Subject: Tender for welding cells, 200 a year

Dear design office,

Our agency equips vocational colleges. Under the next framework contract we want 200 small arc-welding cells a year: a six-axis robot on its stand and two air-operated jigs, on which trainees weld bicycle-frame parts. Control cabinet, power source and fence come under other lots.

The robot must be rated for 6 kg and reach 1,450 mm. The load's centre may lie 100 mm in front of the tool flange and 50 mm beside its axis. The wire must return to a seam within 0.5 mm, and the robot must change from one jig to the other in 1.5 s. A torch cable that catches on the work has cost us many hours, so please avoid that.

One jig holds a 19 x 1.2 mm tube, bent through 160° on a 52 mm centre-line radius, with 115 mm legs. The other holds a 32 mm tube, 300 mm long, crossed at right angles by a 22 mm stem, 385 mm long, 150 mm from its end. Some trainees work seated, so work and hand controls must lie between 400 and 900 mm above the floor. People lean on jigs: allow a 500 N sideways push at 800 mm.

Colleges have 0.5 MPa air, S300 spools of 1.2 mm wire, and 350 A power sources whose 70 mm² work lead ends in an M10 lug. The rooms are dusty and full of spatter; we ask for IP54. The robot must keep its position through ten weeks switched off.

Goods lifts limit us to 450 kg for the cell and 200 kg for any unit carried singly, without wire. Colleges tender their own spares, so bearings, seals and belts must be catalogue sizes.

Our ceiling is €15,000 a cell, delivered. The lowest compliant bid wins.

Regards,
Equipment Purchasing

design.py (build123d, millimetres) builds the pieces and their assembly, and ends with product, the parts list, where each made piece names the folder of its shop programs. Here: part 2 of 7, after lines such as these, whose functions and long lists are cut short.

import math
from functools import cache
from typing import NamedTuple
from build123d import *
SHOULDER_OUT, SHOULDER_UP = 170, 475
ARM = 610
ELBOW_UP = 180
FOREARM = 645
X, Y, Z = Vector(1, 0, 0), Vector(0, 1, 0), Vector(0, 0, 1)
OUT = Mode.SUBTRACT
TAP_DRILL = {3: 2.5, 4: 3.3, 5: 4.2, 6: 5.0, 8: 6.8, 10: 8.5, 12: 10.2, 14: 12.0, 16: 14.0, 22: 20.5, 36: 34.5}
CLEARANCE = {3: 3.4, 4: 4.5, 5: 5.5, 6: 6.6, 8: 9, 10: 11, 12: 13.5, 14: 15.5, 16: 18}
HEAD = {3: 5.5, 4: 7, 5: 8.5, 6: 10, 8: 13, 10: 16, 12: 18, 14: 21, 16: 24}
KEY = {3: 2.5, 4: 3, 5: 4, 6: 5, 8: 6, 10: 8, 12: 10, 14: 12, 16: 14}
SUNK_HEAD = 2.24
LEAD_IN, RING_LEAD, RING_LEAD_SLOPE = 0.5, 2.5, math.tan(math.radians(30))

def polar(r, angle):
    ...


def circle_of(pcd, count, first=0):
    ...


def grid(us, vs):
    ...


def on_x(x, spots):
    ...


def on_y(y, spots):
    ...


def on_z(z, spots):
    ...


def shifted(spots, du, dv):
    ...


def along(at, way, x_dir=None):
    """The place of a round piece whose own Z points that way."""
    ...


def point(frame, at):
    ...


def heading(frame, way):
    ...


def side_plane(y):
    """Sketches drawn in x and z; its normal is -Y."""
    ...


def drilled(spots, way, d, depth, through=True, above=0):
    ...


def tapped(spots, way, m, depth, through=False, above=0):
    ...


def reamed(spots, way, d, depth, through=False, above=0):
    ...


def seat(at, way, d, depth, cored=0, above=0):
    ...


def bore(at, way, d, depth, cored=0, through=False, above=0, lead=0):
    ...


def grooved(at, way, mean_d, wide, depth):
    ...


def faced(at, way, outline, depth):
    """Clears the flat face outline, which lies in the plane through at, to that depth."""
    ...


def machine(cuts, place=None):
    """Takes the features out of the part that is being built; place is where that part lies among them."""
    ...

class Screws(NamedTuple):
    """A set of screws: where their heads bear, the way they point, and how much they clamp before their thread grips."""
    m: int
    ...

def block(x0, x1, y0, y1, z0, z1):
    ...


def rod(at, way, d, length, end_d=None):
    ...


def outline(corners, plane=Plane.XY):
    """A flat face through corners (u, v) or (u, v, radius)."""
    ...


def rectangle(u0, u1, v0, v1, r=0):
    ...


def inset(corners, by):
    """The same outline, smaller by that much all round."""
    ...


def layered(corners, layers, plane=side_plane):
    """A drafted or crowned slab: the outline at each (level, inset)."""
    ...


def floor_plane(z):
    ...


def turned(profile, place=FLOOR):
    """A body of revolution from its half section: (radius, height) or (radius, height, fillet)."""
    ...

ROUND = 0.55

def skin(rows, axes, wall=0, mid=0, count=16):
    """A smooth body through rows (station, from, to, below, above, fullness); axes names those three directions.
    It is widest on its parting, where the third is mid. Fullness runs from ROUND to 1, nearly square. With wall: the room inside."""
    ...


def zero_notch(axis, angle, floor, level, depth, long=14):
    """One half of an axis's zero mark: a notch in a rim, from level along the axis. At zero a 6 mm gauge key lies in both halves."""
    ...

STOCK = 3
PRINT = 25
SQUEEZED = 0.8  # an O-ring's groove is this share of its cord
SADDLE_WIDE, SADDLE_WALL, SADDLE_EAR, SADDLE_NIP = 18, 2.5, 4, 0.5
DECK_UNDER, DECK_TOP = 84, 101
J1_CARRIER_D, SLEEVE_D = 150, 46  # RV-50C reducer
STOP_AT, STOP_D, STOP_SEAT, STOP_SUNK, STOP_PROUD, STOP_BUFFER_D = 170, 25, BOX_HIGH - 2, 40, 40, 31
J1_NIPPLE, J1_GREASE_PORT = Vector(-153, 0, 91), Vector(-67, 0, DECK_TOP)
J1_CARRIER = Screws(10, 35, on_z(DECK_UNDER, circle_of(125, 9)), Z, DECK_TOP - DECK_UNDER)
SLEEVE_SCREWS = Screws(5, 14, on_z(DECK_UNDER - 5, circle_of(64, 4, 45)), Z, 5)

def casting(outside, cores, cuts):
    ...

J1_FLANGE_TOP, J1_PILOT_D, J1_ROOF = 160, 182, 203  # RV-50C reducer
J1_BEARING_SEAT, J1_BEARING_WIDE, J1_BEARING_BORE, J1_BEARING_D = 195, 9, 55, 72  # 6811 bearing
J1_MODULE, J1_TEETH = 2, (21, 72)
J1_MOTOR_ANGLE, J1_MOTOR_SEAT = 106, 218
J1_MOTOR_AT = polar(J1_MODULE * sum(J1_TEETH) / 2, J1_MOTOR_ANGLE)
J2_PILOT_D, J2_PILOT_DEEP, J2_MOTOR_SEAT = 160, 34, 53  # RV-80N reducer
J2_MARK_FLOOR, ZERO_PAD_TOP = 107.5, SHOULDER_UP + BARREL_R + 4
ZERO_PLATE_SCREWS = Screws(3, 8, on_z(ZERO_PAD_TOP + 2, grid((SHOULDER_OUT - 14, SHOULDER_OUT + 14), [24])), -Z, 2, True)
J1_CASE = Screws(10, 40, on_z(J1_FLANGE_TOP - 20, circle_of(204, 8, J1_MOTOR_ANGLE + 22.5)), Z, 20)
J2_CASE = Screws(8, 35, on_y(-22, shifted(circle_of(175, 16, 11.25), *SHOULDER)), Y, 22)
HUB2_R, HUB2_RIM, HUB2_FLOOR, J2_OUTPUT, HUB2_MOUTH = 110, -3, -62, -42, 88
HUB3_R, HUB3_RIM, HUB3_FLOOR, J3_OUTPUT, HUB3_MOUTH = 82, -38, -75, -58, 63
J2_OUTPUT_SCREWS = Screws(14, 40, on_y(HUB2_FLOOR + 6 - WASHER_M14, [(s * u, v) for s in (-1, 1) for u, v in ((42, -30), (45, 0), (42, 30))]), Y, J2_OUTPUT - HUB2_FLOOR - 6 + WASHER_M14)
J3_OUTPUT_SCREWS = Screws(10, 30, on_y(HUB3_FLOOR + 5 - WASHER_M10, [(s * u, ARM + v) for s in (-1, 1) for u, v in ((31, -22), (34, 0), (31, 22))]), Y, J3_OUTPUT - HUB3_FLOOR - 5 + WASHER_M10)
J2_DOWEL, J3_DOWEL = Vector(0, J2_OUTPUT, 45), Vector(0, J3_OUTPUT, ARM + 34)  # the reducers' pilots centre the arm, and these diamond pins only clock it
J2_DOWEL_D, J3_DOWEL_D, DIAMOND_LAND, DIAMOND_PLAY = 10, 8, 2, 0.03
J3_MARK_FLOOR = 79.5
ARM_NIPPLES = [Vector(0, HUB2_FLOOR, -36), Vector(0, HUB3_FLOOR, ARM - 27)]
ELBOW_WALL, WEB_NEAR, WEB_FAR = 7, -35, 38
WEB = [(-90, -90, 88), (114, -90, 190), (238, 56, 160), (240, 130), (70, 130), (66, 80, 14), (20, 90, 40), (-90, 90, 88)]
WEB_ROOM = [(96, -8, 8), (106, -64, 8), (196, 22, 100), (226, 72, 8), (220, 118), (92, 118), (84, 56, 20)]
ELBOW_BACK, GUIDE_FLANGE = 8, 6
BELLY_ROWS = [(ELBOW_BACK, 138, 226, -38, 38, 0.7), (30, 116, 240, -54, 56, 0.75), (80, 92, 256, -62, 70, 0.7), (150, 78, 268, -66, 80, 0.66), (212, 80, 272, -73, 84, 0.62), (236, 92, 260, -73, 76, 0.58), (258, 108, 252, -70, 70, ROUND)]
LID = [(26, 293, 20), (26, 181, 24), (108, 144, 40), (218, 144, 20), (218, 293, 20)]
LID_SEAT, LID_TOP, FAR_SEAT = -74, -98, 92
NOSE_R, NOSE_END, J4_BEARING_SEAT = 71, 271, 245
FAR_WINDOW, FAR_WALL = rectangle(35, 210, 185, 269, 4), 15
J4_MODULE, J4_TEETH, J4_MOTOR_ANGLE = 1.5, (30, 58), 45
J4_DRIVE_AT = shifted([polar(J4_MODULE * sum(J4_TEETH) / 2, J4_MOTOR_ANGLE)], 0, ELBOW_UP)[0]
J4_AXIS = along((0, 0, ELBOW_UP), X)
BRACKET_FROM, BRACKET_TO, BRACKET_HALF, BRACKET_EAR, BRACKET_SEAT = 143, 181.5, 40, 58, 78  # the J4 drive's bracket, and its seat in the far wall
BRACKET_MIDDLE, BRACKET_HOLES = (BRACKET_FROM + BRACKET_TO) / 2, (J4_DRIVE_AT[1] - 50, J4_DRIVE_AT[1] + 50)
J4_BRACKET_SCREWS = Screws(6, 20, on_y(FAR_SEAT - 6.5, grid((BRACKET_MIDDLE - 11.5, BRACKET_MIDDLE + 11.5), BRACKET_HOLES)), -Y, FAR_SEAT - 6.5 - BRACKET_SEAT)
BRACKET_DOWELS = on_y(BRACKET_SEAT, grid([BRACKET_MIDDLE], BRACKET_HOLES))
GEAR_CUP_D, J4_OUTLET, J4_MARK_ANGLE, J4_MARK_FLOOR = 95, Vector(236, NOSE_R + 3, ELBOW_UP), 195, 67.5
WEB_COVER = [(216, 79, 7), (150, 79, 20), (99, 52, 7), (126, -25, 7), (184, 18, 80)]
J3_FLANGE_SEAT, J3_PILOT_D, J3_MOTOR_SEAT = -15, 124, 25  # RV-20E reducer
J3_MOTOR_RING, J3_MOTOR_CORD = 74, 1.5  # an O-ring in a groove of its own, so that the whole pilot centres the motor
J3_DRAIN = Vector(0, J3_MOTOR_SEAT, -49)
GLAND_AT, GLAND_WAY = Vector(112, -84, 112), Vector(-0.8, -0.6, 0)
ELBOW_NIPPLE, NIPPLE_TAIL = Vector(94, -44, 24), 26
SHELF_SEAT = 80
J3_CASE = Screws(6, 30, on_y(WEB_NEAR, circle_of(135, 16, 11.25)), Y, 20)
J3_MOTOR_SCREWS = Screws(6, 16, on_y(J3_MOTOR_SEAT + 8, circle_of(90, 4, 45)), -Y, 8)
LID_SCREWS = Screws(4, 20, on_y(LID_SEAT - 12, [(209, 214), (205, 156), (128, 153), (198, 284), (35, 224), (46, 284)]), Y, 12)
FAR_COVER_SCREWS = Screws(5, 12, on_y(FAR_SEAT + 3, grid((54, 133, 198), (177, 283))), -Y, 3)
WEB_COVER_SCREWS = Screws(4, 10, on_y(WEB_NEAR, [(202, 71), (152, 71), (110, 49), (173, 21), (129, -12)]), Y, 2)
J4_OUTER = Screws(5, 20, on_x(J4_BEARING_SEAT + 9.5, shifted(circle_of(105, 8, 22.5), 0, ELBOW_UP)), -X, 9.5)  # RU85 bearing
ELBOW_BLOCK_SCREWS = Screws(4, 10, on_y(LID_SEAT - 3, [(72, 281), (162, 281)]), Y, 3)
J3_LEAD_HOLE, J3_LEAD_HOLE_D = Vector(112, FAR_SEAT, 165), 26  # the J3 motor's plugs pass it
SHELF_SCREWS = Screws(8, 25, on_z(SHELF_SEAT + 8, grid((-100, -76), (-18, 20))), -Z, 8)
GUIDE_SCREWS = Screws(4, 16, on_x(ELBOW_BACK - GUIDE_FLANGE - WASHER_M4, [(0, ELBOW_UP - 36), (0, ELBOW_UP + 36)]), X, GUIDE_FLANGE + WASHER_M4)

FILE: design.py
ELBOW_CUTS = [
    *seat((0, WEB_NEAR, 0), Y, 148, J3_FLANGE_SEAT - WEB_NEAR, 116), *bore((0, J3_FLANGE_SEAT, 0), Y, J3_PILOT_D, 24, 62, lead=RING_LEAD), *J3_CASE.taps(),
    *zero_notch(along((0, 0, 0), Y, X), 180, J3_MARK_FLOOR, WEB_NEAR, 6), *ELBOW_BLOCK_SCREWS.taps(),
    *faced((0, LID_SEAT - STOCK, 0), Y, outline(inset(LID, -3), side_plane(LID_SEAT - STOCK)), STOCK), *LID_SCREWS.taps(),
    *faced((0, WEB_NEAR - 1, 0), Y, outline(inset(WEB_COVER, -0.5), side_plane(WEB_NEAR - 1)), 3), *WEB_COVER_SCREWS.taps(through=9),
    *seat(ELBOW_NIPPLE - Y * 2, Y, 24, 2), *tapped([ELBOW_NIPPLE], Y, 8, 21, True),
    *seat((0, J3_MOTOR_SEAT + STOCK, 0), -Y, 116, STOCK, 62), *grooved((0, J3_MOTOR_SEAT, 0), -Y, J3_MOTOR_RING + J3_MOTOR_CORD, 2, J3_MOTOR_CORD * SQUEEZED), *bore((0, J3_MOTOR_SEAT, 0), -Y, 70, 17, 62, True),
    *J3_MOTOR_SCREWS.taps(), *tapped([J3_DRAIN], -Y, 6, 19, True),
    *faced((0, FAR_SEAT + STOCK, 0), -Y, outline(inset(LID, -8), side_plane(FAR_SEAT + STOCK)), STOCK), *FAR_COVER_SCREWS.taps(),
    *faced((BRACKET_MIDDLE, FAR_SEAT, 0), -Y, outline(rectangle(BRACKET_FROM - 4, BRACKET_TO + 4, J4_DRIVE_AT[1] - BRACKET_EAR - 1, J4_DRIVE_AT[1] + BRACKET_EAR + 1, 6.5), side_plane(FAR_SEAT)), FAR_SEAT - BRACKET_SEAT),
    *J4_BRACKET_SCREWS.taps(), *reamed(BRACKET_DOWELS, -Y, 6, 8), *seat(J3_LEAD_HOLE, -Y, J3_LEAD_HOLE_D, FAR_WALL + 1), *seat(J4_OUTLET + Y * 7, -Y, 10, 7), *tapped([J4_OUTLET], -Y, 6, 10), *drilled([J4_OUTLET], -Y, TAP_DRILL[6], 30),
    *seat((NOSE_END + STOCK, 0, ELBOW_UP), -X, 2 * NOSE_R + 10, STOCK, 114), *bore((NOSE_END, 0, ELBOW_UP), -X, 130, 10, 114), *bore((NOSE_END - 10, 0, ELBOW_UP), -X, 120, 16, 90), *J4_OUTER.taps(),
    *seat((J4_BEARING_SEAT, 0, ELBOW_UP), -X, GEAR_CUP_D + 0.2, 37, 90), *zero_notch(J4_AXIS, J4_MARK_ANGLE, J4_MARK_FLOOR, NOSE_END, -6),
    *faced((0, 0, SHELF_SEAT + 8), -Z, outline(rectangle(-130, -40, -52, 55, 11), floor_plane(SHELF_SEAT + 8)), 8), *SHELF_SCREWS.taps(),
    *seat(GLAND_AT + GLAND_WAY * 2, -GLAND_WAY, 52, 2), *tapped([GLAND_AT], -GLAND_WAY, 36, 14), *seat(GLAND_AT - GLAND_WAY * 14, -GLAND_WAY, 30, 62), *GUIDE_SCREWS.taps(through=16)]


@cache
def elbow_outside():
    mouth = along(GLAND_AT + GLAND_WAY * 2, GLAND_WAY, Z) * Wire.make_circle(24)
    root = along((160, -33, 116), -Y, Z) * Wire.make_ellipse(32, 62)
    with BuildPart() as part:
        add(layered(WEB, [(WEB_NEAR, 6), (WEB_NEAR + 2, 2.6), (WEB_NEAR + 6, 0.8), (0, 0), (WEB_FAR - 6, 0.8), (WEB_FAR - 2, 2.6), (WEB_FAR, 6)]))
        add(skin(BELLY_ROWS, "xzy", count=12))
        add(turned([(0, 225), (NOSE_R + 4, 225), (NOSE_R + 0.5, 252, 60), (NOSE_R, NOSE_END + STOCK), (0, NOSE_END + STOCK)], along((0, 0, ELBOW_UP), X)))
        add(layered(LID, [(LID_SEAT - STOCK, 0), (0, -2), (FAR_SEAT + STOCK, 0)]))
        add(Solid.make_loft([root, mouth], ruled=True))
        add(rod(ELBOW_NIPPLE + Y * 12, -Y, 23, 14, 20))
        add(layered([(-112, SHELF_SEAT + STOCK, 2), (-112, 52, 6), (-70, 20), (-40, 50), (-40, SHELF_SEAT + STOCK)], [(-31, 0.8), (0, 0), (33, 0.8)]))
    return part.part


@cache
def elbow_cores():
    with BuildPart() as room:
        add(layered(inset(LID, ELBOW_WALL + 1), [(LID_SEAT + 14, 0), (FAR_SEAT - FAR_WALL, 0)]))
        add(skin([(16, 147, 219, -31, 31, 0.7), (36, 124, 232, -46, 48, 0.75), (80, 101, 246, -54, 62, 0.7), (150, 87, 258, -57, 72, 0.66), (204, 89, 260, -58, 74, 0.62), (224, 104, 246, -58, 62, 0.58)], "xzy", count=10))
        add(layered(WEB_ROOM, [(WEB_NEAR + 10, 0), (WEB_FAR - ELBOW_WALL, 0)]))
        add(layered(inset(LID, 18), [(LID_SEAT - STOCK - PRINT, 1), (LID_SEAT - STOCK, 0), (LID_SEAT + 20, 0)]))
        add(layered(FAR_WINDOW, [(FAR_SEAT - 30, 0), (FAR_SEAT + STOCK, 0), (FAR_SEAT + STOCK + PRINT, 1)]))
        for low, high in ((J4_DRIVE_AT[1] - BRACKET_EAR - 4, FAR_WINDOW[0][1]), (FAR_WINDOW[2][1], LID[0][1])):
            add(layered(rectangle(BRACKET_FROM - 3, BRACKET_TO + 3, low, high, 3), [(BRACKET_SEAT - 21, 0), (FAR_SEAT, 0)]), mode=OUT)
        add(layered([(182, 62, 6), (152, 62, 8), (122, 44, 6), (135, 6, 6)], [(WEB_NEAR - 12, 0.5), (WEB_NEAR + 14, 0)]))
        add(turned([(0, -PRINT), (44, -PRINT), (44, ELBOW_BACK), (30, ELBOW_BACK), (30, 200), (45, 200), (45, J4_BEARING_SEAT + STOCK), (57, J4_BEARING_SEAT + STOCK), (57, NOSE_END + STOCK), (NOSE_R + 3, NOSE_END + STOCK), (NOSE_R + 3, NOSE_END + STOCK + PRINT), (0, NOSE_END + STOCK + PRINT)], along((0, 0, ELBOW_UP), X)))
    j3_room = turned([(0, WEB_NEAR - PRINT), (69, WEB_NEAR - PRINT), (71, WEB_NEAR), (70, J3_FLANGE_SEAT - STOCK), (59, J3_FLANGE_SEAT - STOCK), (58, 6, 3), (32, 6), (32, J3_MOTOR_SEAT + STOCK), (64, J3_MOTOR_SEAT + STOCK, 3), (65.5, 14, 3), (79, 14, 4), (80, WEB_FAR), (78, WEB_FAR + PRINT), (0, WEB_FAR + PRINT)], along((0, 0, 0), Y))
    return [room.part, j3_room]


def make_elbow_housing():
    return casting(elbow_outside(), elbow_cores(), ELBOW_CUTS)


def crowned(corners, seat_y, top_y, edge):
    """A drafted slab from the stock on the plane y = seat_y to a top with a round edge."""
    way = math.copysign(1, top_y - seat_y)
    slab = layered(corners, [(seat_y - way * 2, 0), (top_y, 1.5)])
    return slab.fillet(edge, slab.faces().sort_by(Axis.Y)[-(way > 0)].edges())


def bosses(corners, spots, y0, y1, d):
    """Screw bosses from y0 to y1, each run into the nearest wall."""
    rim, result = outline(corners).outer_wire(), []
    for u, v in spots:
        out = (rim.closest_points(Vertex(u, v, 0))[0] - Vector(u, v)).normalized()
        side, back, front = Z.cross(out) * (d / 2), Vector(u, v) - out * (d / 2), Vector(u, v) + out * 12
        shape = [(p.X, p.Y, d / 2 - 0.5) for p in (back - side, back + side)] + [(p.X, p.Y) for p in (front + side * 1.3, front - side * 1.3)]
        result.append(layered(shape, [(y0, 0), (y1, -0.6)]))
    return result


def dish_core(corners, seat_y, top_y, wall, edge, screws, boss):
    """The hollow of a cover, with a print beyond its rim."""
    way = math.copysign(1, top_y - seat_y)
    room = crowned(inset(corners, wall), seat_y - way * 8, top_y - way * wall, edge)
    return [room.cut(*bosses(corners, [(p.X, p.Z) for p in screws.spots], seat_y - way * 12, top_y, boss))]


def rim_cuts(corners, seat_y, way):
    return faced((0, seat_y - way.Y * 2, 0), way, outline(inset(corners, -12), side_plane(seat_y - way.Y * 2)), 2)


LID_CUTS = [*rim_cuts(LID, LID_SEAT, -Y), *LID_SCREWS.clear(recess=12)]


@cache
def lid_outside():
    return crowned(LID, LID_SEAT, LID_TOP, 11)


@cache
def lid_cores():
    return dish_core(LID, LID_SEAT, LID_TOP, 4, 7, LID_SCREWS, 12)


def make_elbow_lid():
    return casting(lid_outside(), lid_cores(), LID_CUTS)


# ---------------------------------------------------------------- forearm: A356, in F4
CHEEK = [(273, 120, 14), (296, 18, 12), (490, 4, 450), (675, -65, 50), (709, 31, 50), (462, 120, 600)]
CHEEK_IN, CHEEK_FLOOR, CHEEK_SEAT, CHEEK_TOP, CHEEK_STEP = 60, 65, 70, 84, 520
BRIDGE_IN, BRIDGE_FLOOR, BRIDGE_UNDER, BRIDGE_END = 48, 54, 23, 462
RING_START, RING_FLOOR, RING_R = NOSE_END + 1, NOSE_END + 13, CHEEK_SEAT - 0.5
J4_HUB_D, J4_HUB_FACE = 115, RING_START + 2
CHEEK_SCREW_SPOTS = [(286, 104), (303, 27), (406, 18), (512, 0), (619, -35), (687, -13), (645, 45), (523, 88), (400, 110)]
BELT_PITCH, MOTOR_PULLEY, J5_PULLEY, J6_PULLEY = 3, 20, 32, 64  # HTD 3M
BELTS, MOTOR_HEIGHTS = {-1: (696, J5_PULLEY), 1: (606, J6_PULLEY)}, {-1: 69, 1: 64}  # J5 drives the near cheek, J6 the far one


def belt_centres(length, teeth):
    """How far apart a belt of that pitch length holds the motor's pulley and one of so many teeth."""
    free, step = length - BELT_PITCH * (teeth + MOTOR_PULLEY) / 2, BELT_PITCH * (teeth - MOTOR_PULLEY) / math.pi
    return (free + math.sqrt(free ** 2 - 2 * step ** 2)) / 4


WRIST_MOTORS = {s: (round(FOREARM - math.sqrt(belt_centres(*BELTS[s]) ** 2 - v ** 2), 1), v) for s, v in MOTOR_HEIGHTS.items()}
J5_MARK_ANGLE, J5_MARK_FLOOR = 28, 47.5
PLATE_SCREW_SPOTS = grid((-38, 38), (-18, 18))
J5_PILOT_D, J6_PILOT_D = 51, 25
J4_OUTPUT = Screws(5, 20, on_x(RING_FLOOR, [polar(50, a) for a in (45, 75, 105, 135, 195, 225, 255, 285, 315, 345)]), -X, RING_FLOOR - J4_HUB_FACE)
FOREARM_TOOLING_HOLES = [cut for s in (-1, 1) for cut in drilled(on_y(s * BRIDGE_FLOOR, [(330, 108), (432, 104)]), -Y * s, 5.5, 7, above=3)]
ACCESS_HOLES = [(p.Y, p.Z) for p in J4_OUTPUT.spots[:4]]
CHEEK_SCREWS = {s: Screws(4, 16, on_y(s * (CHEEK_SEAT + 9), CHEEK_SCREW_SPOTS), -Y * s, 9) for s in (-1, 1)}
PLATE_SCREWS = {s: Screws(4, 10, on_y(s * (BRIDGE_FLOOR + 4), shifted(PLATE_SCREW_SPOTS, *WRIST_MOTORS[s])), -Y * s, 4) for s in (-1, 1)}
J5_CASE = Screws(3, 14, on_y(-CHEEK_FLOOR - 3, shifted(circle_of(61, 8, 22.5), FOREARM, 0)), Y, 8, True)
J6_SLEEVE_SCREWS = Screws(3, 8, on_y(CHEEK_FLOOR + 3, shifted(circle_of(34, 4, 45), FOREARM, 0)), -Y, 3, True)


def cheek_cuts(s):
    u, v = WRIST_MOTORS[s]
    return [*faced((0, s * (CHEEK_SEAT + 2), 0), -Y * s, outline(inset(CHEEK, -4), side_plane(s * (CHEEK_SEAT + 2))), 2),
            *(cut for cut in CHEEK_SCREWS[s].taps() if cut.at.X < CHEEK_STEP + 10), *(cut for cut in CHEEK_SCREWS[s].taps(through=11) if cut.at.X > CHEEK_STEP + 10),
            *faced((0, s * (BRIDGE_FLOOR + 2), 0), -Y * s, outline(rectangle(u - 48.5, u + 48.5, v - 33, v + 33, 9), side_plane(s * (BRIDGE_FLOOR + 2))), 2), *PLATE_SCREWS[s].taps(through=7),
            *seat((FOREARM, s * (CHEEK_FLOOR + 2), 0), -Y * s, 74, 2), *bore((FOREARM, s * CHEEK_FLOOR, 0), -Y * s, J6_PILOT_D if s > 0 else J5_PILOT_D, 8, 0 if s > 0 else 44, True)]


FOREARM_CUTS = [
    *cheek_cuts(-1), *cheek_cuts(1), *J5_CASE.clear(start=3, end=11), *J6_SLEEVE_SCREWS.taps(through=6),
    *seat((RING_START - STOCK, 0, 0), X, 2 * NOSE_R + 2, STOCK, 56), *bore((RING_START, 0, 0), X, J4_HUB_D, J4_HUB_FACE - RING_START, 56), *drilled(J4_OUTPUT.at(J4_OUTPUT.grip), X, CLEARANCE[5], J4_OUTPUT.grip + 1),
    *faced((FOREARM + 45, 0, 0), -X, outline(rectangle(-CHEEK_IN, -30, -60, 60, 11), Plane.YZ.offset(FOREARM + 45)), 88),
    *drilled(on_x(BRIDGE_END, ACCESS_HOLES), -X, 10, 7), *FOREARM_TOOLING_HOLES,
    *zero_notch(along((0, 0, 0), X), J4_MARK_ANGLE, J4_MARK_FLOOR, RING_START, 6), *zero_notch(along((FOREARM, 0, 0), Y, X), J5_MARK_ANGLE, J5_MARK_FLOOR, -CHEEK_SEAT, CHEEK_SEAT - CHEEK_IN + 0.5)]


@cache
def forearm_outside():
    with BuildPart() as ring:
        add(turned([(0, RING_START - STOCK), (RING_R, RING_START - STOCK), (RING_R - 1, 385), (0, 385)], along((0, 0, 0), X)))
        add(layered([(400, 26), (310, 8, 40), (322, -90), (400, -90)], [(-80, -2), (0, 0), (80, -2)]), mode=OUT)
    with BuildPart() as part:
        add(layered(CHEEK, [(-CHEEK_SEAT - 2, 0), (0, -1.5), (CHEEK_SEAT + 2, 0)]))
        add(ring.part)
        for s in (-1, 1):
            pocket = layered(inset(CHEEK, 5), [(s * (BRIDGE_FLOOR + 1.6), 0.6), (s * (CHEEK_SEAT + 4), 0)])
            step = layered(rectangle(CHEEK_STEP, 730, -90, 130), [(s * 50, -8), (s * (CHEEK_FLOOR + 1.6), 0)])
            add(pocket.cut(step, *bosses(CHEEK, CHEEK_SCREW_SPOTS, s * 76, s * 50, 10)), mode=OUT)
    return part.part


@cache
def forearm_cores():
    gap = CHEEK_IN + 0.5
    with BuildPart() as fork:
        add(Solid.extrude(outline([(BRIDGE_END, -BRIDGE_IN, 6), (522, -BRIDGE_IN, 10), (536, -gap, 10), (735, -gap), (735, gap), (536, gap, 10), (522, BRIDGE_IN, 10), (BRIDGE_END, BRIDGE_IN, 6)], floor_plane(-90)), Z * 235))
        add(rod((FOREARM, -gap - 1, 0), Y, 80, 3.5), mode=OUT)
        add(Solid.extrude(outline(rectangle(-BRIDGE_IN, BRIDGE_IN, -40, BRIDGE_UNDER, 8), Plane.YZ.offset(RING_FLOOR + 20)), X * 190))
        add(rod((RING_FLOOR, 0, 0), X, 2 * RING_R - 14, 60) & block(RING_FLOOR, 400, -70, 70, -70, 8))
        add(block(RING_FLOOR, RING_FLOOR + 30, -BRIDGE_IN, BRIDGE_IN, 0, BRIDGE_UNDER))
        add(block(RING_FLOOR, RING_FLOOR + 28, -20, 20, BRIDGE_UNDER - 1, BRIDGE_UNDER + 9))
        add(rod((RING_START - STOCK - PRINT, 0, 0), X, 58, PRINT + 34))
        add(rod((RING_START - STOCK, 0, 0), -X, 2 * NOSE_R + 4, PRINT))
        add(rod((FOREARM, -50, 0), -Y, 45, 18, 44))
        add(rod((RING_FLOOR, 0, 0), X, 114, 30) & block(RING_FLOOR, 400, -BRIDGE_IN, BRIDGE_IN, BRIDGE_UNDER + 5, 70))
        add(layered([(RING_FLOOR + 16, BRIDGE_UNDER + 5, 3), (BRIDGE_END - 6, BRIDGE_UNDER + 5, 5), (BRIDGE_END - 6, 108, 8), (390, 114, 300), (RING_FLOOR - 2, 114, 8)], [(-BRIDGE_IN, 0), (BRIDGE_IN, 0)]))
        for s, (u, v) in WRIST_MOTORS.items():
            add(layered(rectangle(u - 33, u + 33, v - 31.5, v + 31.5, 5), [(s * 40, 0), (s * (BRIDGE_FLOOR + 1), 0), (s * (CHEEK_SEAT + 12), 1)]))
    return [fork.part]


def make_forearm():
    return casting(forearm_outside(), forearm_cores(), FOREARM_CUTS)


CHEEK_COVER_CUTS = {s: [*rim_cuts(CHEEK, s * CHEEK_SEAT, Y * s), *CHEEK_SCREWS[s].clear(recess=5)] for s in (-1, 1)}


@cache
def cheek_cover_outside(s):
    near = crowned(CHEEK, -CHEEK_SEAT, -CHEEK_TOP, 7)
    return near if s < 0 else near.mirror(Plane.XZ)


@cache
def cheek_cover_cores(s):
    return dish_core(CHEEK, s * CHEEK_SEAT, s * CHEEK_TOP, 4, 3, CHEEK_SCREWS[s], 11)


def make_near_cheek_cover():
    return casting(cheek_cover_outside(-1), cheek_cover_cores(-1), CHEEK_COVER_CUTS[-1])


def make_far_cheek_cover():
    return casting(cheek_cover_outside(1), cheek_cover_cores(1), CHEEK_COVER_CUTS[1])


# ---------------------------------------------------------------- wrist housing: A356, in F5
WRIST_R, WRIST_END, SLOT_HALF, SLOT_END = 58, 90, 24, 16
WRIST_ROWS = [(-47, -50, 50, -9, 9, 0.9), (-43, -54, 54, -21, 21, 0.92), (-34, -57, 57, -34, 34, 0.94), (-18, -58, 58, -45, 45, 0.95), (4, -58, 58, -49, 49, 0.94), (36, -58, 58, -53, 53, 0.78),
              (66, -58, 58, -57, 57, 0.58), (WRIST_END + 2, -WRIST_R, WRIST_R, -WRIST_R, WRIST_R, ROUND)]
J5_OUTPUT_Y, GEAR_FLOOR, GEAR_LID_SEAT = -33, 44.5, 51
J6_SPUR_TEETH, J6_BEVEL_TEETH = (20, 50), (14, 70)  # module 1
CROSS_SHAFT = sum(J6_SPUR_TEETH) / 2
J6_BEARING_SEAT, RETAINER_SEAT = 66, 84  # RB6013 bearing
LINER_BUSH_SEAT, LINER_SEAL_SEAT, LINER_SEAL_D = 18, 24, 52  # shaft seal 42 x 52 x 4
BUSH_NOSE_D, BUSH_NOSE = 47, 13
J6_MARK_LEVEL, J6_SEAL_WIDE = 88, 7  # the zero key slides in through housing and retainer to the flange, behind the torch's adapter
GREASE_WAYS = on_y(GEAR_FLOOR, grid([43.5], (-23, 23)))  # from the spur pocket to the bevel chamber
GEAR_LID = [(-27, -22, 14), (20, -37, 40), (71, -37, 30), (71, 37, 30), (20, 37, 40), (-27, 22, 14)]
WAVE_OUTPUT_HOLES = circle_of(24, 8)
J5_OUTPUT = Screws(4, 12, on_y(J5_OUTPUT_Y + 5, WAVE_OUTPUT_HOLES), -Y, 5)  # put in through the gear chamber, which a cap then shuts
WRIST_CAP_D, WRIST_CAP_THICK, WRIST_CAP_SEAT, CROSS_SHIM, RING_SHIM = 35, 7, 37, 0.2, 0.3
LID_DOWELS, WRIST_PLUG = on_y(GEAR_LID_SEAT, [(1, -24), (1, 24)]), Vector(56, 0, -55)
LID_PLUG = Screws(6, 8, [Vector(58, GEAR_LID_SEAT + 8, 0)], -Y, 0, True)  # grease goes in by its hole and out by the wrist's plug
GEAR_LID_SCREWS = Screws(3, 14, on_y(GEAR_LID_SEAT + 8, [(u, s * v) for s in (-1, 1) for u, v in ((58, 23), (20, 29), (-18, 16))]), -Y, 8, True)
RETAINER_SCREWS = Screws(4, 14, on_x(WRIST_END + 1, circle_of(99, 8, 22.5)), -X, WRIST_END + 1 - RETAINER_SEAT, True)
WRIST_CUTS = [
    *seat((WRIST_END + 2, 0, 0), -X, 2 * WRIST_R + 8, 2, 68), *seat((WRIST_END, 0, 0), -X, 110, WRIST_END - RETAINER_SEAT, 68), *bore((RETAINER_SEAT, 0, 0), -X, 90, RETAINER_SEAT - J6_BEARING_SEAT, 68),
    *seat((J6_BEARING_SEAT, 0, 0), -X, 80, 19, 68), *seat((48, 0, 0), -X, 74, 9.5, 46), *bore((38.5, 0, 0), -X, LINER_SEAL_D, 38.5 - LINER_BUSH_SEAT, 46),
    *seat((LINER_BUSH_SEAT, 0, 0), -X, BUSH_NOSE_D + 1, 6, 46), *RETAINER_SCREWS.taps(),
    *seat((0, -WRIST_R - 1, 0), Y, 71.5, WRIST_R + 1 + J5_OUTPUT_Y), *reamed([(0, J5_OUTPUT_Y, 0)], Y, 14, 10, True), *drilled(J5_OUTPUT.at(J5_OUTPUT.grip), Y, CLEARANCE[4], 10),
    *zero_notch(along((0, 0, 0), Y, X), J5_MARK_ANGLE, J5_MARK_FLOOR, -WRIST_R - 1, 12), *zero_notch(along((0, 0, 0), X), 90, 51, WRIST_END, J6_MARK_LEVEL - WRIST_END),
    *faced((0, WRIST_R + 1, 0), -Y, outline([(-62, -66, 11), (71.5, -66, 11), (71.5, 66, 11), (-62, 66, 11)], side_plane(WRIST_R + 1)), WRIST_R + 1 - GEAR_LID_SEAT),
    *seat((CROSS_SHAFT, GEAR_LID_SEAT, 0), -Y, 55, GEAR_LID_SEAT - GEAR_FLOOR),
    *bore((0, GEAR_LID_SEAT, 0), -Y, WRIST_CAP_D, GEAR_LID_SEAT - WRIST_CAP_SEAT), *seat((0, WRIST_CAP_SEAT, 0), -Y, 32, WRIST_CAP_SEAT - J5_OUTPUT.spots[0].Y),
    *bore((CROSS_SHAFT, GEAR_FLOOR, 0), -Y, 19, 6 + CROSS_SHIM), *seat((CROSS_SHAFT, GEAR_FLOOR - 6, 0), -Y, 17.4, 14), *drilled(GREASE_WAYS, -Y, 5, 19), *GEAR_LID_SCREWS.taps(), *reamed(LID_DOWELS, -Y, 4, 6),
    *tapped([WRIST_PLUG], Z, 6, 16, True, 3)]


@cache
def wrist_outside():
    with BuildPart() as part:
        add(skin(WRIST_ROWS, "xyz", count=18))
        add(layered(rectangle(-20, 71, 20, GEAR_LID_SEAT + 2, 4), [(-37, 0.8), (0, 0), (37, 0.8)], floor_plane))
        add(layered(rectangle(-70, SLOT_END, -SLOT_HALF, SLOT_HALF, 12), [(-70, -1.5), (0, 0), (70, -1.5)], floor_plane), mode=OUT)
    return part.part


@cache
def wrist_cores():
    return [turned([(0, SLOT_END - 20), (23, SLOT_END - 20), (23, 41), (34, 41), (35, J6_BEARING_SEAT + 2), (42, J6_BEARING_SEAT + 2), (42, WRIST_END + 2), (WRIST_R + 3, WRIST_END + 2), (WRIST_R + 3, WRIST_END + 2 + PRINT), (0, WRIST_END + 2 + PRINT)], along((0, 0, 0), X))]


def make_wrist_housing():
    return casting(wrist_outside(), wrist_cores(), WRIST_CUTS)


# ---------------------------------------------------------------- turned, cut and sawn pieces
class Teeth(NamedTuple):
    """Involute teeth, each thinner than half its pitch by thin."""
    module: float
    count: int
    start: float
    end: float
    thin: float = 0.05


class Round(NamedTuple):
    """A turned piece along Z: steps (diameter, from, to) outside and inside, then holes, involute teeth, a keyway (width, top) and a cone's tip (diameter, z)."""
    outside: list
    inside: list = ()
    cuts: list = ()
    teeth: Teeth = None
    keyway: tuple = None
    tip: tuple = None


class Flat(NamedTuple):
    """A piece of plate on plane: its corners, its thickness, the windows (u, v, diameter) or outlines cut with it, and what is machined after."""
    plane: Plane
    corners: list
    thick: float
    windows: list = ()
    cuts: list = ()


class Bar(NamedTuple):
    """A length of flat bar or square tube between two corners, sawn across axis."""
    size: tuple
    axis: str
    cuts: list = ()
    wall: float = 0


EDGE_BREAK = 0.5
# Small plates and blocks are tumbled. What no cutter reaches, and the rims of the castings' machined seats, are deburred by hand before coating.
PLATE_EDGE_BREAK = 0.3  # the cut edges of the large plates are chamfered on both faces and drawn square


def stepped(steps, sign, sharp=None):
    """The half section over steps, with a chamfer on each free edge; sign is 1 outside and -1 inside. The step that starts at sharp has none."""
    edge = []
    for k, (d, start, end) in enumerate(steps):
        r = d / 2
        for z, way, j in ((start, 1, k - 1), (end, -1, k + 1)):
            rise = sign * (d - steps[j][0]) / 2 if 0 <= j < len(steps) else 9
            c = min(EDGE_BREAK, 0.3 * (end - start), 0.4 * rise)
            edge += [(r - sign * c, z), (r, z + way * c)][::way] if c > 0 and start != sharp else [(r, z)]
    return edge


def contour(piece):
    edge = stepped(piece.outside, 1, piece.teeth and piece.teeth.start)
    return [(piece.tip[0] / 2, piece.tip[1]), (edge[1][0], edge[0][1]), *edge[2:]] if piece.tip else edge


def flank(module, count, thin, tip=1.0, steps=5):
    """One side of an involute tooth of 20 degrees, root to tip, as (radius, angle from the tooth's middle)."""
    pitch = module * count / 2
    base, root = pitch * math.cos(math.radians(20)), pitch - 1.25 * module
    roll = lambda r: math.tan(a := math.acos(min(base / r, 1))) - a
    half = (math.pi / 2 - thin / module) / count + roll(pitch)
    low = max(base, root)
    radii = [low + (pitch + tip * module - low) * k / steps for k in range(steps + 1)]
    return [(root, half)] * (root < base) + [(r, half - roll(r)) for r in radii]


def toothed_rim(teeth, inner):
    """The sketch of a gear's rim; a tooth stands on +X."""
    side, edges, step = flank(teeth.module, teeth.count, teeth.thin), [], 2 * math.pi / teeth.count
    at = lambda r, a: Vector(r * math.cos(a), r * math.sin(a), teeth.start)
    for k in range(teeth.count):
        rising, falling = [at(r, k * step - a) for r, a in side], [at(r, k * step + a) for r, a in side]
        edges += [Edge.make_spline(rising[-6:]), Edge.make_three_point_arc(rising[-1], at(side[-1][0], k * step), falling[-1]), Edge.make_spline(falling[-6:]),
                  Edge.make_three_point_arc(falling[0], at(side[0][0], (k + 0.5) * step), at(side[0][0], (k + 1) * step - side[0][1]))]
        edges += [Edge.make_line(*points[:2]) for points in (rising, falling) if len(side) > 6]
    return Face(Wire(edges), [Wire.make_circle(inner / 2, floor_plane(teeth.start))])


def turning(piece):
    start, end, teeth = piece.outside[0][1], piece.outside[-1][2], piece.teeth
    with BuildPart() as part:
        add(turned(contour(piece) + (stepped(piece.inside, -1)[::-1] if piece.inside else [(0, end), (0, piece.tip[1] if piece.tip else start)])))
        if teeth:
            core = teeth.module * (teeth.count - 2.5) - 0.4
            add(ring(core, 2 * core, teeth.start, teeth.end), mode=OUT)
            extrude(toothed_rim(teeth, core), teeth.end - teeth.start, dir=Z)
        if piece.keyway:
            add(block(0, piece.keyway[1], -piece.keyway[0] / 2, piece.keyway[0] / 2, start, end), mode=OUT)
        machine(piece.cuts)
    return part.part


def flat_face(piece):
    """The laser's cut, on the plane z = 0."""
    holes = [Wire.make_circle(w[2] / 2, Plane((w[0], w[1], 0))) if isinstance(w, tuple) else outline(w).outer_wire() for w in piece.windows]
    return Face(outline(piece.corners).outer_wire(), holes)


def plate(piece):
    with BuildPart() as part:
        extrude(piece.plane * flat_face(piece), piece.thick, dir=piece.plane.z_dir)
        machine(piece.cuts)
    return part.part


def bar(piece):
    solid = block(*piece.size)
    with BuildPart() as part:
        add(solid)
        if piece.wall:
            axis, k = getattr(Axis, piece.axis), "XYZ".index(piece.axis)
            fillet(part.edges().filter_by(axis), 2 * piece.wall)
            room = block(*(v + (piece.wall if i // 2 != k else 0) * (-1 if i % 2 else 1) for i, v in enumerate(piece.size)))
            add(room.fillet(piece.wall, room.edges().filter_by(axis)), mode=OUT)
        machine(piece.cuts)
    return part.part


def slot(u, v, long, wide, angle=0):
    """The outline of a slot, for a plate's windows."""
    c, s = math.cos(math.radians(angle)), math.sin(math.radians(angle))
    return [(u + a * c - b * s, v + a * s + b * c, wide / 2 - 0.05) for a, b in rectangle(-long / 2, long / 2, -wide / 2, wide / 2)]


def meshed(place, teeth, mate, mate_teeth):
    """The place of a spur gear, turned so that its teeth stand in its mate's gaps."""
    angle = lambda a, b: math.degrees(math.atan2(*tuple(point(a.inverse(), b.position))[1::-1]))
    phase = angle(mate, place) * mate_teeth / 360 * heading(place, Z).dot(heading(mate, Z))
    return place * Rot(0, 0, angle(place, mate) + (phase + 0.5) * 360 / teeth)


def own(cuts, place):
    return [c.seen_from(place) for c in cuts]


def unit(solids, less=(), cuts=()):
    """A bought piece, from plain solids."""
    with BuildPart() as part:
        add(list(solids))
        if less:
            add(list(less), mode=OUT)
        machine(cuts)
    return part.part


def ring(inner, outer, start, end):
    return turned([(inner / 2, start), (outer / 2, start), (outer / 2, end), (inner / 2, end)])


def disc(d, start, end, u=0, v=0):
    return rod((u, v, start), Z, d, end - start)


def chamfered(d, start, end, lead):
    return turned([(0, start), (d / 2, start), (d / 2, end - lead), (d / 2 - lead, end), (0, end)])


def prism(corners, start, end):
    return Solid.extrude(outline(corners, floor_plane(start)), Z * (end - start))


def hexagon(across, start, end):
    return prism(circle_of(across / math.cos(math.pi / 6), 6), start, end)


# ---------------------------------------------------------------- standard parts
@cache
def make_screw(m, length, sunk=False):
    """ISO 4762, or ISO 10642 if sunk."""
    tip = [(0, -length), (m / 2 - 0.4, -length), (m / 2, 0.4 - length)]
    if sunk:
        return unit([turned([*tip, (m / 2, -(SUNK_HEAD - 1) * m / 2), (SUNK_HEAD * m / 2, 0), (0, 0)])], [hexagon(KEY[m] * 0.8, -0.4 * m, 1)])
    r = HEAD[m] / 2
    return unit([turned([*tip, (m / 2, 0), (r, 0), (r, 0.9 * m), (r - 0.1 * m, m), (0, m)])], [hexagon(KEY[m], 0.45 * m, m + 1)])


@cache
def make_set_screw(m, length):
    return unit([turned([(0, -length), (0.38 * m, -length), (m / 2, 0.12 * m - length), (m / 2, 0), (0, 0)])], [hexagon(m / 2, -0.4 * length, 1)])


def make_tapping_screw(d, length, head=8, high=3.5):
    """ISO 7049."""
    r = head / 2
    return unit([turned([(0, -length), (0.4, -length), (d / 2, 0.8 * d - length), (d / 2, 0), (r, 0), (r, 0.57 * high), (0.65 * r, high), (0, high)])],
                [block(-r / 2, r / 2, -0.4, 0.4, 0.43 * high, high), block(-0.4, 0.4, -r / 2, r / 2, 0.43 * high, high)])


def make_nut(m, across, high):
    return unit([hexagon(across, 0, high)], [disc(m, 0, high)])


def make_washer(inner, outer, thick):
    return unit([ring(inner, outer, 0, thick)])


def make_dowel(d, length):
    return unit([turned(stepped([(d, 0, length)], 1) + [(0, length), (0, 0)])])


def make_diamond_pin(d):
    """Its round shank is pressed in under z = 0. Its head bears on two lands that face along X, and is relieved along Y."""
    r, land = (d - DIAMOND_PLAY) / 2, DIAMOND_LAND / 2
    with BuildPart() as part:
        add(chamfered(2 * r, 0, d, 1))
        with BuildSketch():
            add(outline([(s * u, s * v) for s in (1, -1) for u, v in ((r, -land), (r, land), (0, 0.8 * r))]))
        extrude(amount=d, mode=Mode.INTERSECT)
        add(along((0, 0, 0), -Z) * chamfered(d, 0, d, EDGE_BREAK))
    return part.part


def make_race(inner, outer, wide, cuts=()):
    """One ring of a bearing."""
    return unit([turned([(r, z) for sign, d in ((1, outer), (-1, inner)) for r, z in ((d / 2 - sign * 0.3, 0), (d / 2, 0.3), (d / 2, wide - 0.3), (d / 2 - sign * 0.3, wide))[::sign]])], cuts=cuts)

def make_lip_seal(shaft, seat_d, wide):
    """Its back lies on z = 0."""
    a, b = shaft / 2, seat_d / 2
    case = min(1.5, 0.3 * (b - a))
    return unit([turned([(a + case, 0), (b, 0), (b, wide), (b - case, wide), (b - case, wide / 4), (a + 2 * case, wide / 4), (a + case * 4 / 3, wide - 1), (a, wide - 1.5), (a, wide - 2.5)])])


def make_o_ring(inner, cord):
    with BuildPart() as part:
        Torus((inner + cord) / 2, cord / 2)
    return part.part


def make_grease_nipple(tail=0):
    """With a tail it reaches through its wall and takes a grease line."""
    barb = [disc(6, -tail, -7)] if tail else []
    return unit([disc(8, -7, 0), hexagon(11, 0, 4), turned([(0, 4), (2.2, 4), (2.2, 5.5), (3.2, 7), (2, 9), (0, 9)]), *barb], [disc(2, -7 - tail, 9)])


# ---------------------------------------------------------------- servo motors: the flange lies on z = 0, the shaft points to +Z
class Servo(NamedTuple):
    name: str
    frame: float
    pilot: float
    pcd: float
    hole: float
    flange: float
    shaft: float
    reach: float
    key: float
    stator: float
    brake: float
    encoder: float
    grams: float

    @property
    def back(self):
        return self.stator + self.brake

    @property
    def spigot(self):
        return 5 if self.frame > 100 else 3

    @property
    def key_top(self):
        return self.shaft / 2 + KEY_PROUD[self.key]

    @property
    def end_tap(self):
        return tapped([(0, 0, self.reach)], -Z, 6 if self.key else 4, 14 if self.key else 10) if self.shaft > 8 else []

    @property
    def power_socket(self):
        return Vector(0.39 * self.frame, 0, -self.back - 0.6 * self.encoder)

    @property
    def signal_socket(self):
        return Vector(-0.39 * self.frame, 0, -self.back - 0.6 * self.encoder)


SWING_SERVO = Servo("AC servo motor 130 frame 1.5 kW 4.8 N m 220 V with 24 V brake and absolute encoder", 130, 110, 145, 9, 12, 19, 40, 6, 95, 35, 35, 7600)
SHOULDER_SERVO = SWING_SERVO._replace(name="AC servo motor 130 frame 2 kW 6.4 N m 220 V with 24 V brake and absolute encoder", stator=110, grams=9000)
ELBOW_SERVO = Servo("AC servo motor 80 frame 750 W 2.4 N m 220 V with 24 V brake and absolute encoder", 80, 70, 90, 6.6, 8, 19, 35, 6, 85, 32, 24, 3100)
ROLL_SERVO = Servo("AC servo motor 60 frame 400 W 1.27 N m 220 V with 24 V brake and absolute encoder", 60, 50, 70, 5.5, 7, 14, 28, 0, 62, 26, 18, 1500)
WRIST_SERVO = Servo("flat AC servo motor 60 frame 100 W 0.32 N m 220 V with 24 V brake and absolute encoder", 60, 50, 70, 4.5, 6, 8, 25, 2, 40, 22, 16, 800)
SHAFT_FLAT, KEY_PROUD = 0.5, {2: 0.8, 6: 2.5}  # parallel keys DIN 6885


def servo_section(s, start, end):
    """The square body, with its corners cleared for the screws."""
    half = s.frame / 2
    return prism(rectangle(-half, half, -half, half, s.frame / 12), start, end).cut(*(disc(2 * s.hole + 3, start, end, *p) for p in circle_of(s.pcd + 2, 4, 45)),
                                                                                      *(disc(2.6 * s.hole + 3, start, end, *p) for p in circle_of(s.pcd + 2 * s.hole, 4, 45)))


def make_servo_stator(s):
    half = s.frame / 2
    return unit([prism(rectangle(-half, half, -half, half, s.frame / 12), -s.flange, 0), chamfered(s.pilot - 0.04, 0, s.spigot, 0.3), servo_section(s, -s.stator, -s.flange)],
                [disc(s.shaft + 0.2, -s.stator, s.spigot), disc(0.5 * s.frame + 1, 7 - s.stator, -s.flange - 4)], drilled(on_z(0, circle_of(s.pcd, 4, 45)), -Z, s.hole, s.flange))


def make_servo_rotor(s):
    drive = [block(0, s.key_top, -s.key / 2, s.key / 2, 10 if s.shaft > 8 else 14, s.reach - (3 if s.shaft > 8 else 1))] if s.key else []
    flat = [] if s.key else [block(s.shaft / 2 - SHAFT_FLAT, s.shaft, -s.shaft, s.shaft, 8, s.reach)]
    return unit([chamfered(s.shaft, -s.back - s.encoder / 2, s.reach, 0.5), disc(0.5 * s.frame, 8 - s.stator, -s.flange - 5), disc(0.6 * s.frame, -s.stator - 8, -s.stator - 4),
                 disc(0.4 * s.frame, -s.back - s.encoder / 2 - 1, -s.back - s.encoder / 2), *drive], flat, s.end_tap)


def make_servo_brake(s):
    size = 0.09 * s.frame
    sockets = [block(p.X - size, p.X + size, -1.4 * size, 1.4 * size, p.Z, -s.back) for p in (s.power_socket, s.signal_socket)]
    return unit([servo_section(s, -s.back, -s.stator), *sockets], [disc(s.shaft + 0.2, -s.back, -s.stator), disc(0.6 * s.frame + 1, -s.stator - 8.3, -s.stator)])


def make_servo_encoder(s):
    r, end = 0.29 * s.frame, -s.back - s.encoder
    return unit([turned([(0, end), (r, end, 3), (r, -s.back), (r - 2.5, -s.back), (r - 2.5, end + 3), (0, end + 3)])])


J1_MOTOR = along((*J1_MOTOR_AT, J1_MOTOR_SEAT), -Z, X)
J2_MOTOR = along((SHOULDER_OUT, J2_MOTOR_SEAT, SHOULDER_UP), -Y, X)
J3_MOTOR = along((0, J3_MOTOR_SEAT, 0), -Y, X)

# ---------------------------------------------------------------- J1: hollow cycloidal reducer of RV-50C size and its spur stage, in F0 and F1
J1_INPUT_TOP, J1_GEAR_FROM, J1_GEAR_TO, J1_O_RING_AT = 181, 178, 193, J1_FLANGE_TOP + 6
J1_GEAR_SCREWS = Screws(5, 14, on_z(J1_GEAR_TO - 5, circle_of(70, 6)), -Z, J1_GEAR_TO - 5 - J1_INPUT_TOP)
J1_GEAR = Round([(J1_MODULE * (J1_TEETH[1] + 2), J1_GEAR_FROM, J1_GEAR_TO), (59, J1_GEAR_TO, J1_BEARING_SEAT), (J1_BEARING_BORE + 0.01, J1_BEARING_SEAT, J1_BEARING_SEAT + J1_BEARING_WIDE)],
                [(80.04, J1_GEAR_FROM, J1_INPUT_TOP), (48, J1_INPUT_TOP, J1_BEARING_SEAT + J1_BEARING_WIDE)], J1_GEAR_SCREWS.clear(recess=5), Teeth(J1_MODULE, J1_TEETH[1], J1_GEAR_FROM, J1_GEAR_TO))
J1_PINION_SCREW = along((SWING_SERVO.key_top + 5, 0, 13), X)
J1_PINION = Round([(35, 8, 25), (J1_MODULE * (J1_TEETH[0] + 2), 25, 39)], [(SWING_SERVO.shaft + 0.03, 8, 39)], tapped([(17.5, 0, 13)], -X, 5, 8.5, True), Teeth(J1_MODULE, J1_TEETH[0], 25, 39), (SWING_SERVO.key + 0.04, 12.3))
SLEEVE_BORE, SLEEVE_FROM, SLEEVE_TO = 40, DECK_UNDER - 5, J1_ROOF + 11
CABLE_SLEEVE = Round([(78, SLEEVE_FROM, DECK_UNDER), (SLEEVE_D - 0.04, DECK_UNDER, SLEEVE_TO)], [(SLEEVE_BORE, SLEEVE_FROM, SLEEVE_TO)], SLEEVE_SCREWS.clear())
SLEEVE_LINERS = [along((0, 0, SLEEVE_FROM), Z), along((0, 0, SLEEVE_TO), -Z)]
# The soft pin bends and so takes up the blow of an overrun. It slides into its socket, where a set screw holds it, and is drawn by its thread to be renewed.
STOP_PIN = Round([(STOP_D - 0.04, STOP_SEAT - STOP_SUNK, STOP_SEAT + STOP_PROUD)], cuts=tapped([(0, 0, STOP_SEAT + STOP_PROUD)], -Z, 8, 12))
ZERO_PLATE = Flat(floor_plane(ZERO_PAD_TOP), rectangle(SHOULDER_OUT - 23, SHOULDER_OUT + 23, 7, 49, 2), 2, cuts=ZERO_PLATE_SCREWS.clear())


def make_j1_carrier():
    return unit([ring(66, J1_CARRIER_D - 0.04, DECK_TOP, 171)], [ring(60, 76.2, 139.9, 150.1), ring(79, 87, DECK_TOP, DECK_TOP + O_RING_GROOVE)], J1_CARRIER.taps() + drilled([J1_GREASE_PORT], Z, 5, 70))


def make_j1_case():
    return unit([ring(J1_CARRIER_D + 0.2, J1_PILOT_D - 0.04, DECK_TOP + 7, 172), ring(J1_PILOT_D - 2, 222, J1_FLANGE_TOP - 20, J1_FLANGE_TOP)],
                [ring(J1_PILOT_D - 2 * O_RING_GROOVE, J1_PILOT_D + 1, J1_O_RING_AT - 2, J1_O_RING_AT + 2)], J1_CASE.clear())


def make_j1_input():
    return unit([ring(50, 65.8, 125, 172), ring(50, 76, 140, 150), ring(50, 80, 172, J1_INPUT_TOP)], cuts=J1_GEAR_SCREWS.taps())


def make_j1_centre_gear():
    return turning(J1_GEAR)


def make_j1_pinion():
    return turning(J1_PINION)


def make_cable_sleeve():
    return turning(CABLE_SLEEVE)


def make_sleeve_liner():
    """One of the two halves that line the sleeve and round its ends for the harness."""
    inner, outer, long = SLEEVE_BORE / 2 - 1.25, SLEEVE_BORE / 2 - 0.05, (SLEEVE_TO - SLEEVE_FROM) / 2 - 0.5
    return unit([turned([(inner, -3, 2.9), (22.5, -3), (22.5, 0), (outer, 0), (outer, long), (inner, long)])])


def make_harness_saddle(grip):
    half, high, tip = grip.half, grip.high, grip.ears[1].X + 6
    side = [(half, 0), (tip, 0), (tip, SADDLE_EAR), (half + SADDLE_WALL, SADDLE_EAR, 1), (half + SADDLE_WALL, high + SADDLE_WALL, 3 + SADDLE_WALL)]
    with BuildPart() as part:
        with BuildSketch(side_plane(SADDLE_WIDE / 2)):
            add(outline([*side, *((-u, *rest) for u, *rest in side[::-1]), (-half, high, 3), (half, high, 3)]))
        extrude(amount=SADDLE_WIDE)
        machine(drilled(grip.ears, -Z, CLEARANCE[5], SADDLE_EAR))
    return part.part


def make_harness_insert(grip):
    """Slit to each of its holes, and higher than its saddle, which squeezes it on to the leads."""
    return unit([layered(rectangle(-grip.half, grip.half, 0, grip.high + SADDLE_NIP, 3), [(-SADDLE_WIDE / 2, 0), (SADDLE_WIDE / 2, 0)])],
                [rod((u, -SADDLE_WIDE / 2, v), Y, d, SADDLE_WIDE) for u, v, d in grip.leads])


def make_stop_pin():
    return turning(STOP_PIN)


def make_stop_buffer():
    return unit([ring(STOP_D - 1, STOP_BUFFER_D, STOP_SEAT, STOP_SEAT + STOP_PROUD)])


def make_zero_plate():
    return plate(ZERO_PLATE)


# ---------------------------------------------------------------- J2 and J3: cycloidal reducers; the output face lies on z = 0
class Cycloid(NamedTuple):
    name: str
    place: Location
    output: float
    pilot: float
    flange: float
    flange_from: float
    flange_to: float
    case_holes: list
    output_holes: list
    grease_way: list
    long: float


O_RING_AT, O_RING_CORD, O_RING_GROOVE = 54, 3, 3 * SQUEEZED
INPUT_GEAR_D, INPUT_GEAR_HUB, INPUT_GEAR_NOSE = 32, 28, 35
DRAW_BOLTS = {s: Screws(6, 40, [Vector(0, 0, s.reach + INPUT_GEAR_NOSE - 6)], -Z, INPUT_GEAR_NOSE - 6) for s in (SHOULDER_SERVO, ELBOW_SERVO)}
J2_GEARING = along((SHOULDER_OUT, J2_OUTPUT, SHOULDER_UP), Y, X)
J3_GEARING = along((0, J3_OUTPUT, 0), Y, X)
J2_CARRIER, J3_CARRIER = along((0, J2_OUTPUT, 0), Y, X), along((0, J3_OUTPUT, ARM), Y, X)
# The J2 output is tapped for the arm's six M14 screws, where the catalogue's has more and smaller ones
J2_REDUCER = Cycloid("cycloidal reducer of RV-80N size 101:1, 784 N m", J2_GEARING, 140, J2_PILOT_D, 189, 20, 42, own(J2_CASE.clear(), J2_GEARING), own(J2_OUTPUT_SCREWS.taps() + reamed([J2_DOWEL], Y, J2_DOWEL_D, J2_DOWEL_D), J2_CARRIER),
                     own(drilled(ARM_NIPPLES[:1], Y, 4, 100), J2_CARRIER), 74)
J3_REDUCER = Cycloid("cycloidal reducer RV-20E 121:1, 167 N m", J3_GEARING, 105, J3_PILOT_D, 145, 23, 43, own(J3_CASE.clear(), J3_GEARING), own(J3_OUTPUT_SCREWS.taps() + reamed([J3_DOWEL], Y, J3_DOWEL_D, J3_DOWEL_D), J3_CARRIER),
                     own(drilled(ARM_NIPPLES[1:], Y, 4, 100), J3_CARRIER), 65)


def make_cycloid_case(c):
    groove = ring(c.pilot - 2 * O_RING_GROOVE, c.pilot + 1, O_RING_AT - 2, O_RING_AT + 2)
    return unit([ring(c.output + 0.2, c.pilot - 0.04, 7, c.long), ring(c.pilot - 2, c.flange, c.flange_from, c.flange_to)], [groove], c.case_holes)


def make_cycloid_carrier(c):
    return unit([disc(c.output - 0.04, 0, c.long - 2)], [disc(INPUT_GEAR_D + 0.4, 12, c.long)], c.output_holes + c.grease_way)


def make_cycloid_input(s):
    """The input gear, keyed on the motor's shaft and drawn against its end; it goes into the reducer with the motor."""
    start, r = s.reach - INPUT_GEAR_HUB, s.shaft / 2 + 0.015
    return unit([chamfered(INPUT_GEAR_D, start, s.reach + INPUT_GEAR_NOSE, 2)],
                [turned([(0, start), (r + 1, start), (r, start + 1), (r, s.reach), (0, s.reach)]), block(0, s.key_top + 0.3, -s.key / 2 - 0.02, s.key / 2 + 0.02, start, s.reach)], DRAW_BOLTS[s].clear(recess=6))


# ---------------------------------------------------------------- strain-wave gear of J4 and J5: the case's back lies on z = 0
WAVE_D, WAVE_LONG, WAVE_SPIGOT, WAVE_SHAFT_END = 70, 27, 14, 15
WAVE_CASE_TAPS = tapped(on_z(0, circle_of(61, 8, 22.5)), Z, 3, 9)
WAVE_OUTPUT_TAPS = tapped(on_z(WAVE_LONG, WAVE_OUTPUT_HOLES), -Z, 4, 10, True)
GENERATOR_SCREW = Screws(4, 10, [Vector(0, 0, WAVE_SHAFT_END + 2)], -Z, 2)  # it holds the generator against its shaft's end


def make_wave_case():
    return unit([ring(J5_PILOT_D, WAVE_D - 0.04, 0, WAVE_LONG - 1.5), ring(49.4, 52, 7.6, 8.4)], cuts=WAVE_CASE_TAPS)


def make_wave_flexspline():
    """With the inner ring of the output bearing, which is tapped from outside."""
    return unit([disc(J5_PILOT_D - 0.2, 8.5, WAVE_LONG), disc(WAVE_SPIGOT - 0.03, WAVE_LONG, WAVE_LONG + 4)], [disc(49, 8.5, 17.5), disc(12, 17.5, 22)], WAVE_OUTPUT_TAPS)


def make_wave_generator(shaft, hub_from):
    r = shaft / 2 + 0.015
    hole = turned([(0, hub_from), (r + 0.5, hub_from), (r, hub_from + 0.5), (r, WAVE_SHAFT_END), (0, WAVE_SHAFT_END)])
    return unit([disc(48.8, 9, WAVE_SHAFT_END + 2), disc(24, hub_from, WAVE_SHAFT_END)], [hole.cut(block(shaft / 2 - SHAFT_FLAT + 0.02, shaft, -shaft, shaft, 0, 20))], GENERATOR_SCREW.clear())


# ---------------------------------------------------------------- J4: hollow output on an RU85 crossed roller bearing, driven from beside it, in F3
J4_BORE, J4_BEARING_WIDE, J4_GEAR_BACK, J4_GEAR_WIDE, J4_COLLAR_D, SCISSOR_WIDE = 51, 15, 194, 12, 54, 8
J4_WAVE_BACK = BRACKET_FROM + ROLL_SERVO.reach - WAVE_SHAFT_END
J4_WAVE = along((J4_WAVE_BACK, *J4_DRIVE_AT), X)
J4_MOTOR = along((BRACKET_FROM, *J4_DRIVE_AT), X) * Rot(0, 0, J4_MOTOR_ANGLE + 90)
J4_BEARING = J4_AXIS * Pos(0, 0, J4_BEARING_SEAT)
J4_BEARING_FRONT, J4_GEAR_FRONT, J4_COLLAR_END = J4_BEARING_SEAT + J4_BEARING_WIDE, J4_GEAR_BACK + J4_GEAR_WIDE, BRACKET_TO - 1.5
J4_INNER_HOLES = circle_of(65, 8)  # RU85 bearing: eight M5, which the gear takes from behind and the hub from the front
J4_GEAR_SCREWS = Screws(5, 55, on_z(J4_GEAR_BACK + 5, J4_INNER_HOLES), Z, J4_BEARING_SEAT - J4_GEAR_BACK - 5)
J4_HUB_SCREWS = Screws(5, 14, on_z(J4_BEARING_FRONT + 8.5, J4_INNER_HOLES), -Z, 8.5)
J4_PINION_END = J4_GEAR_FRONT - J4_WAVE_BACK
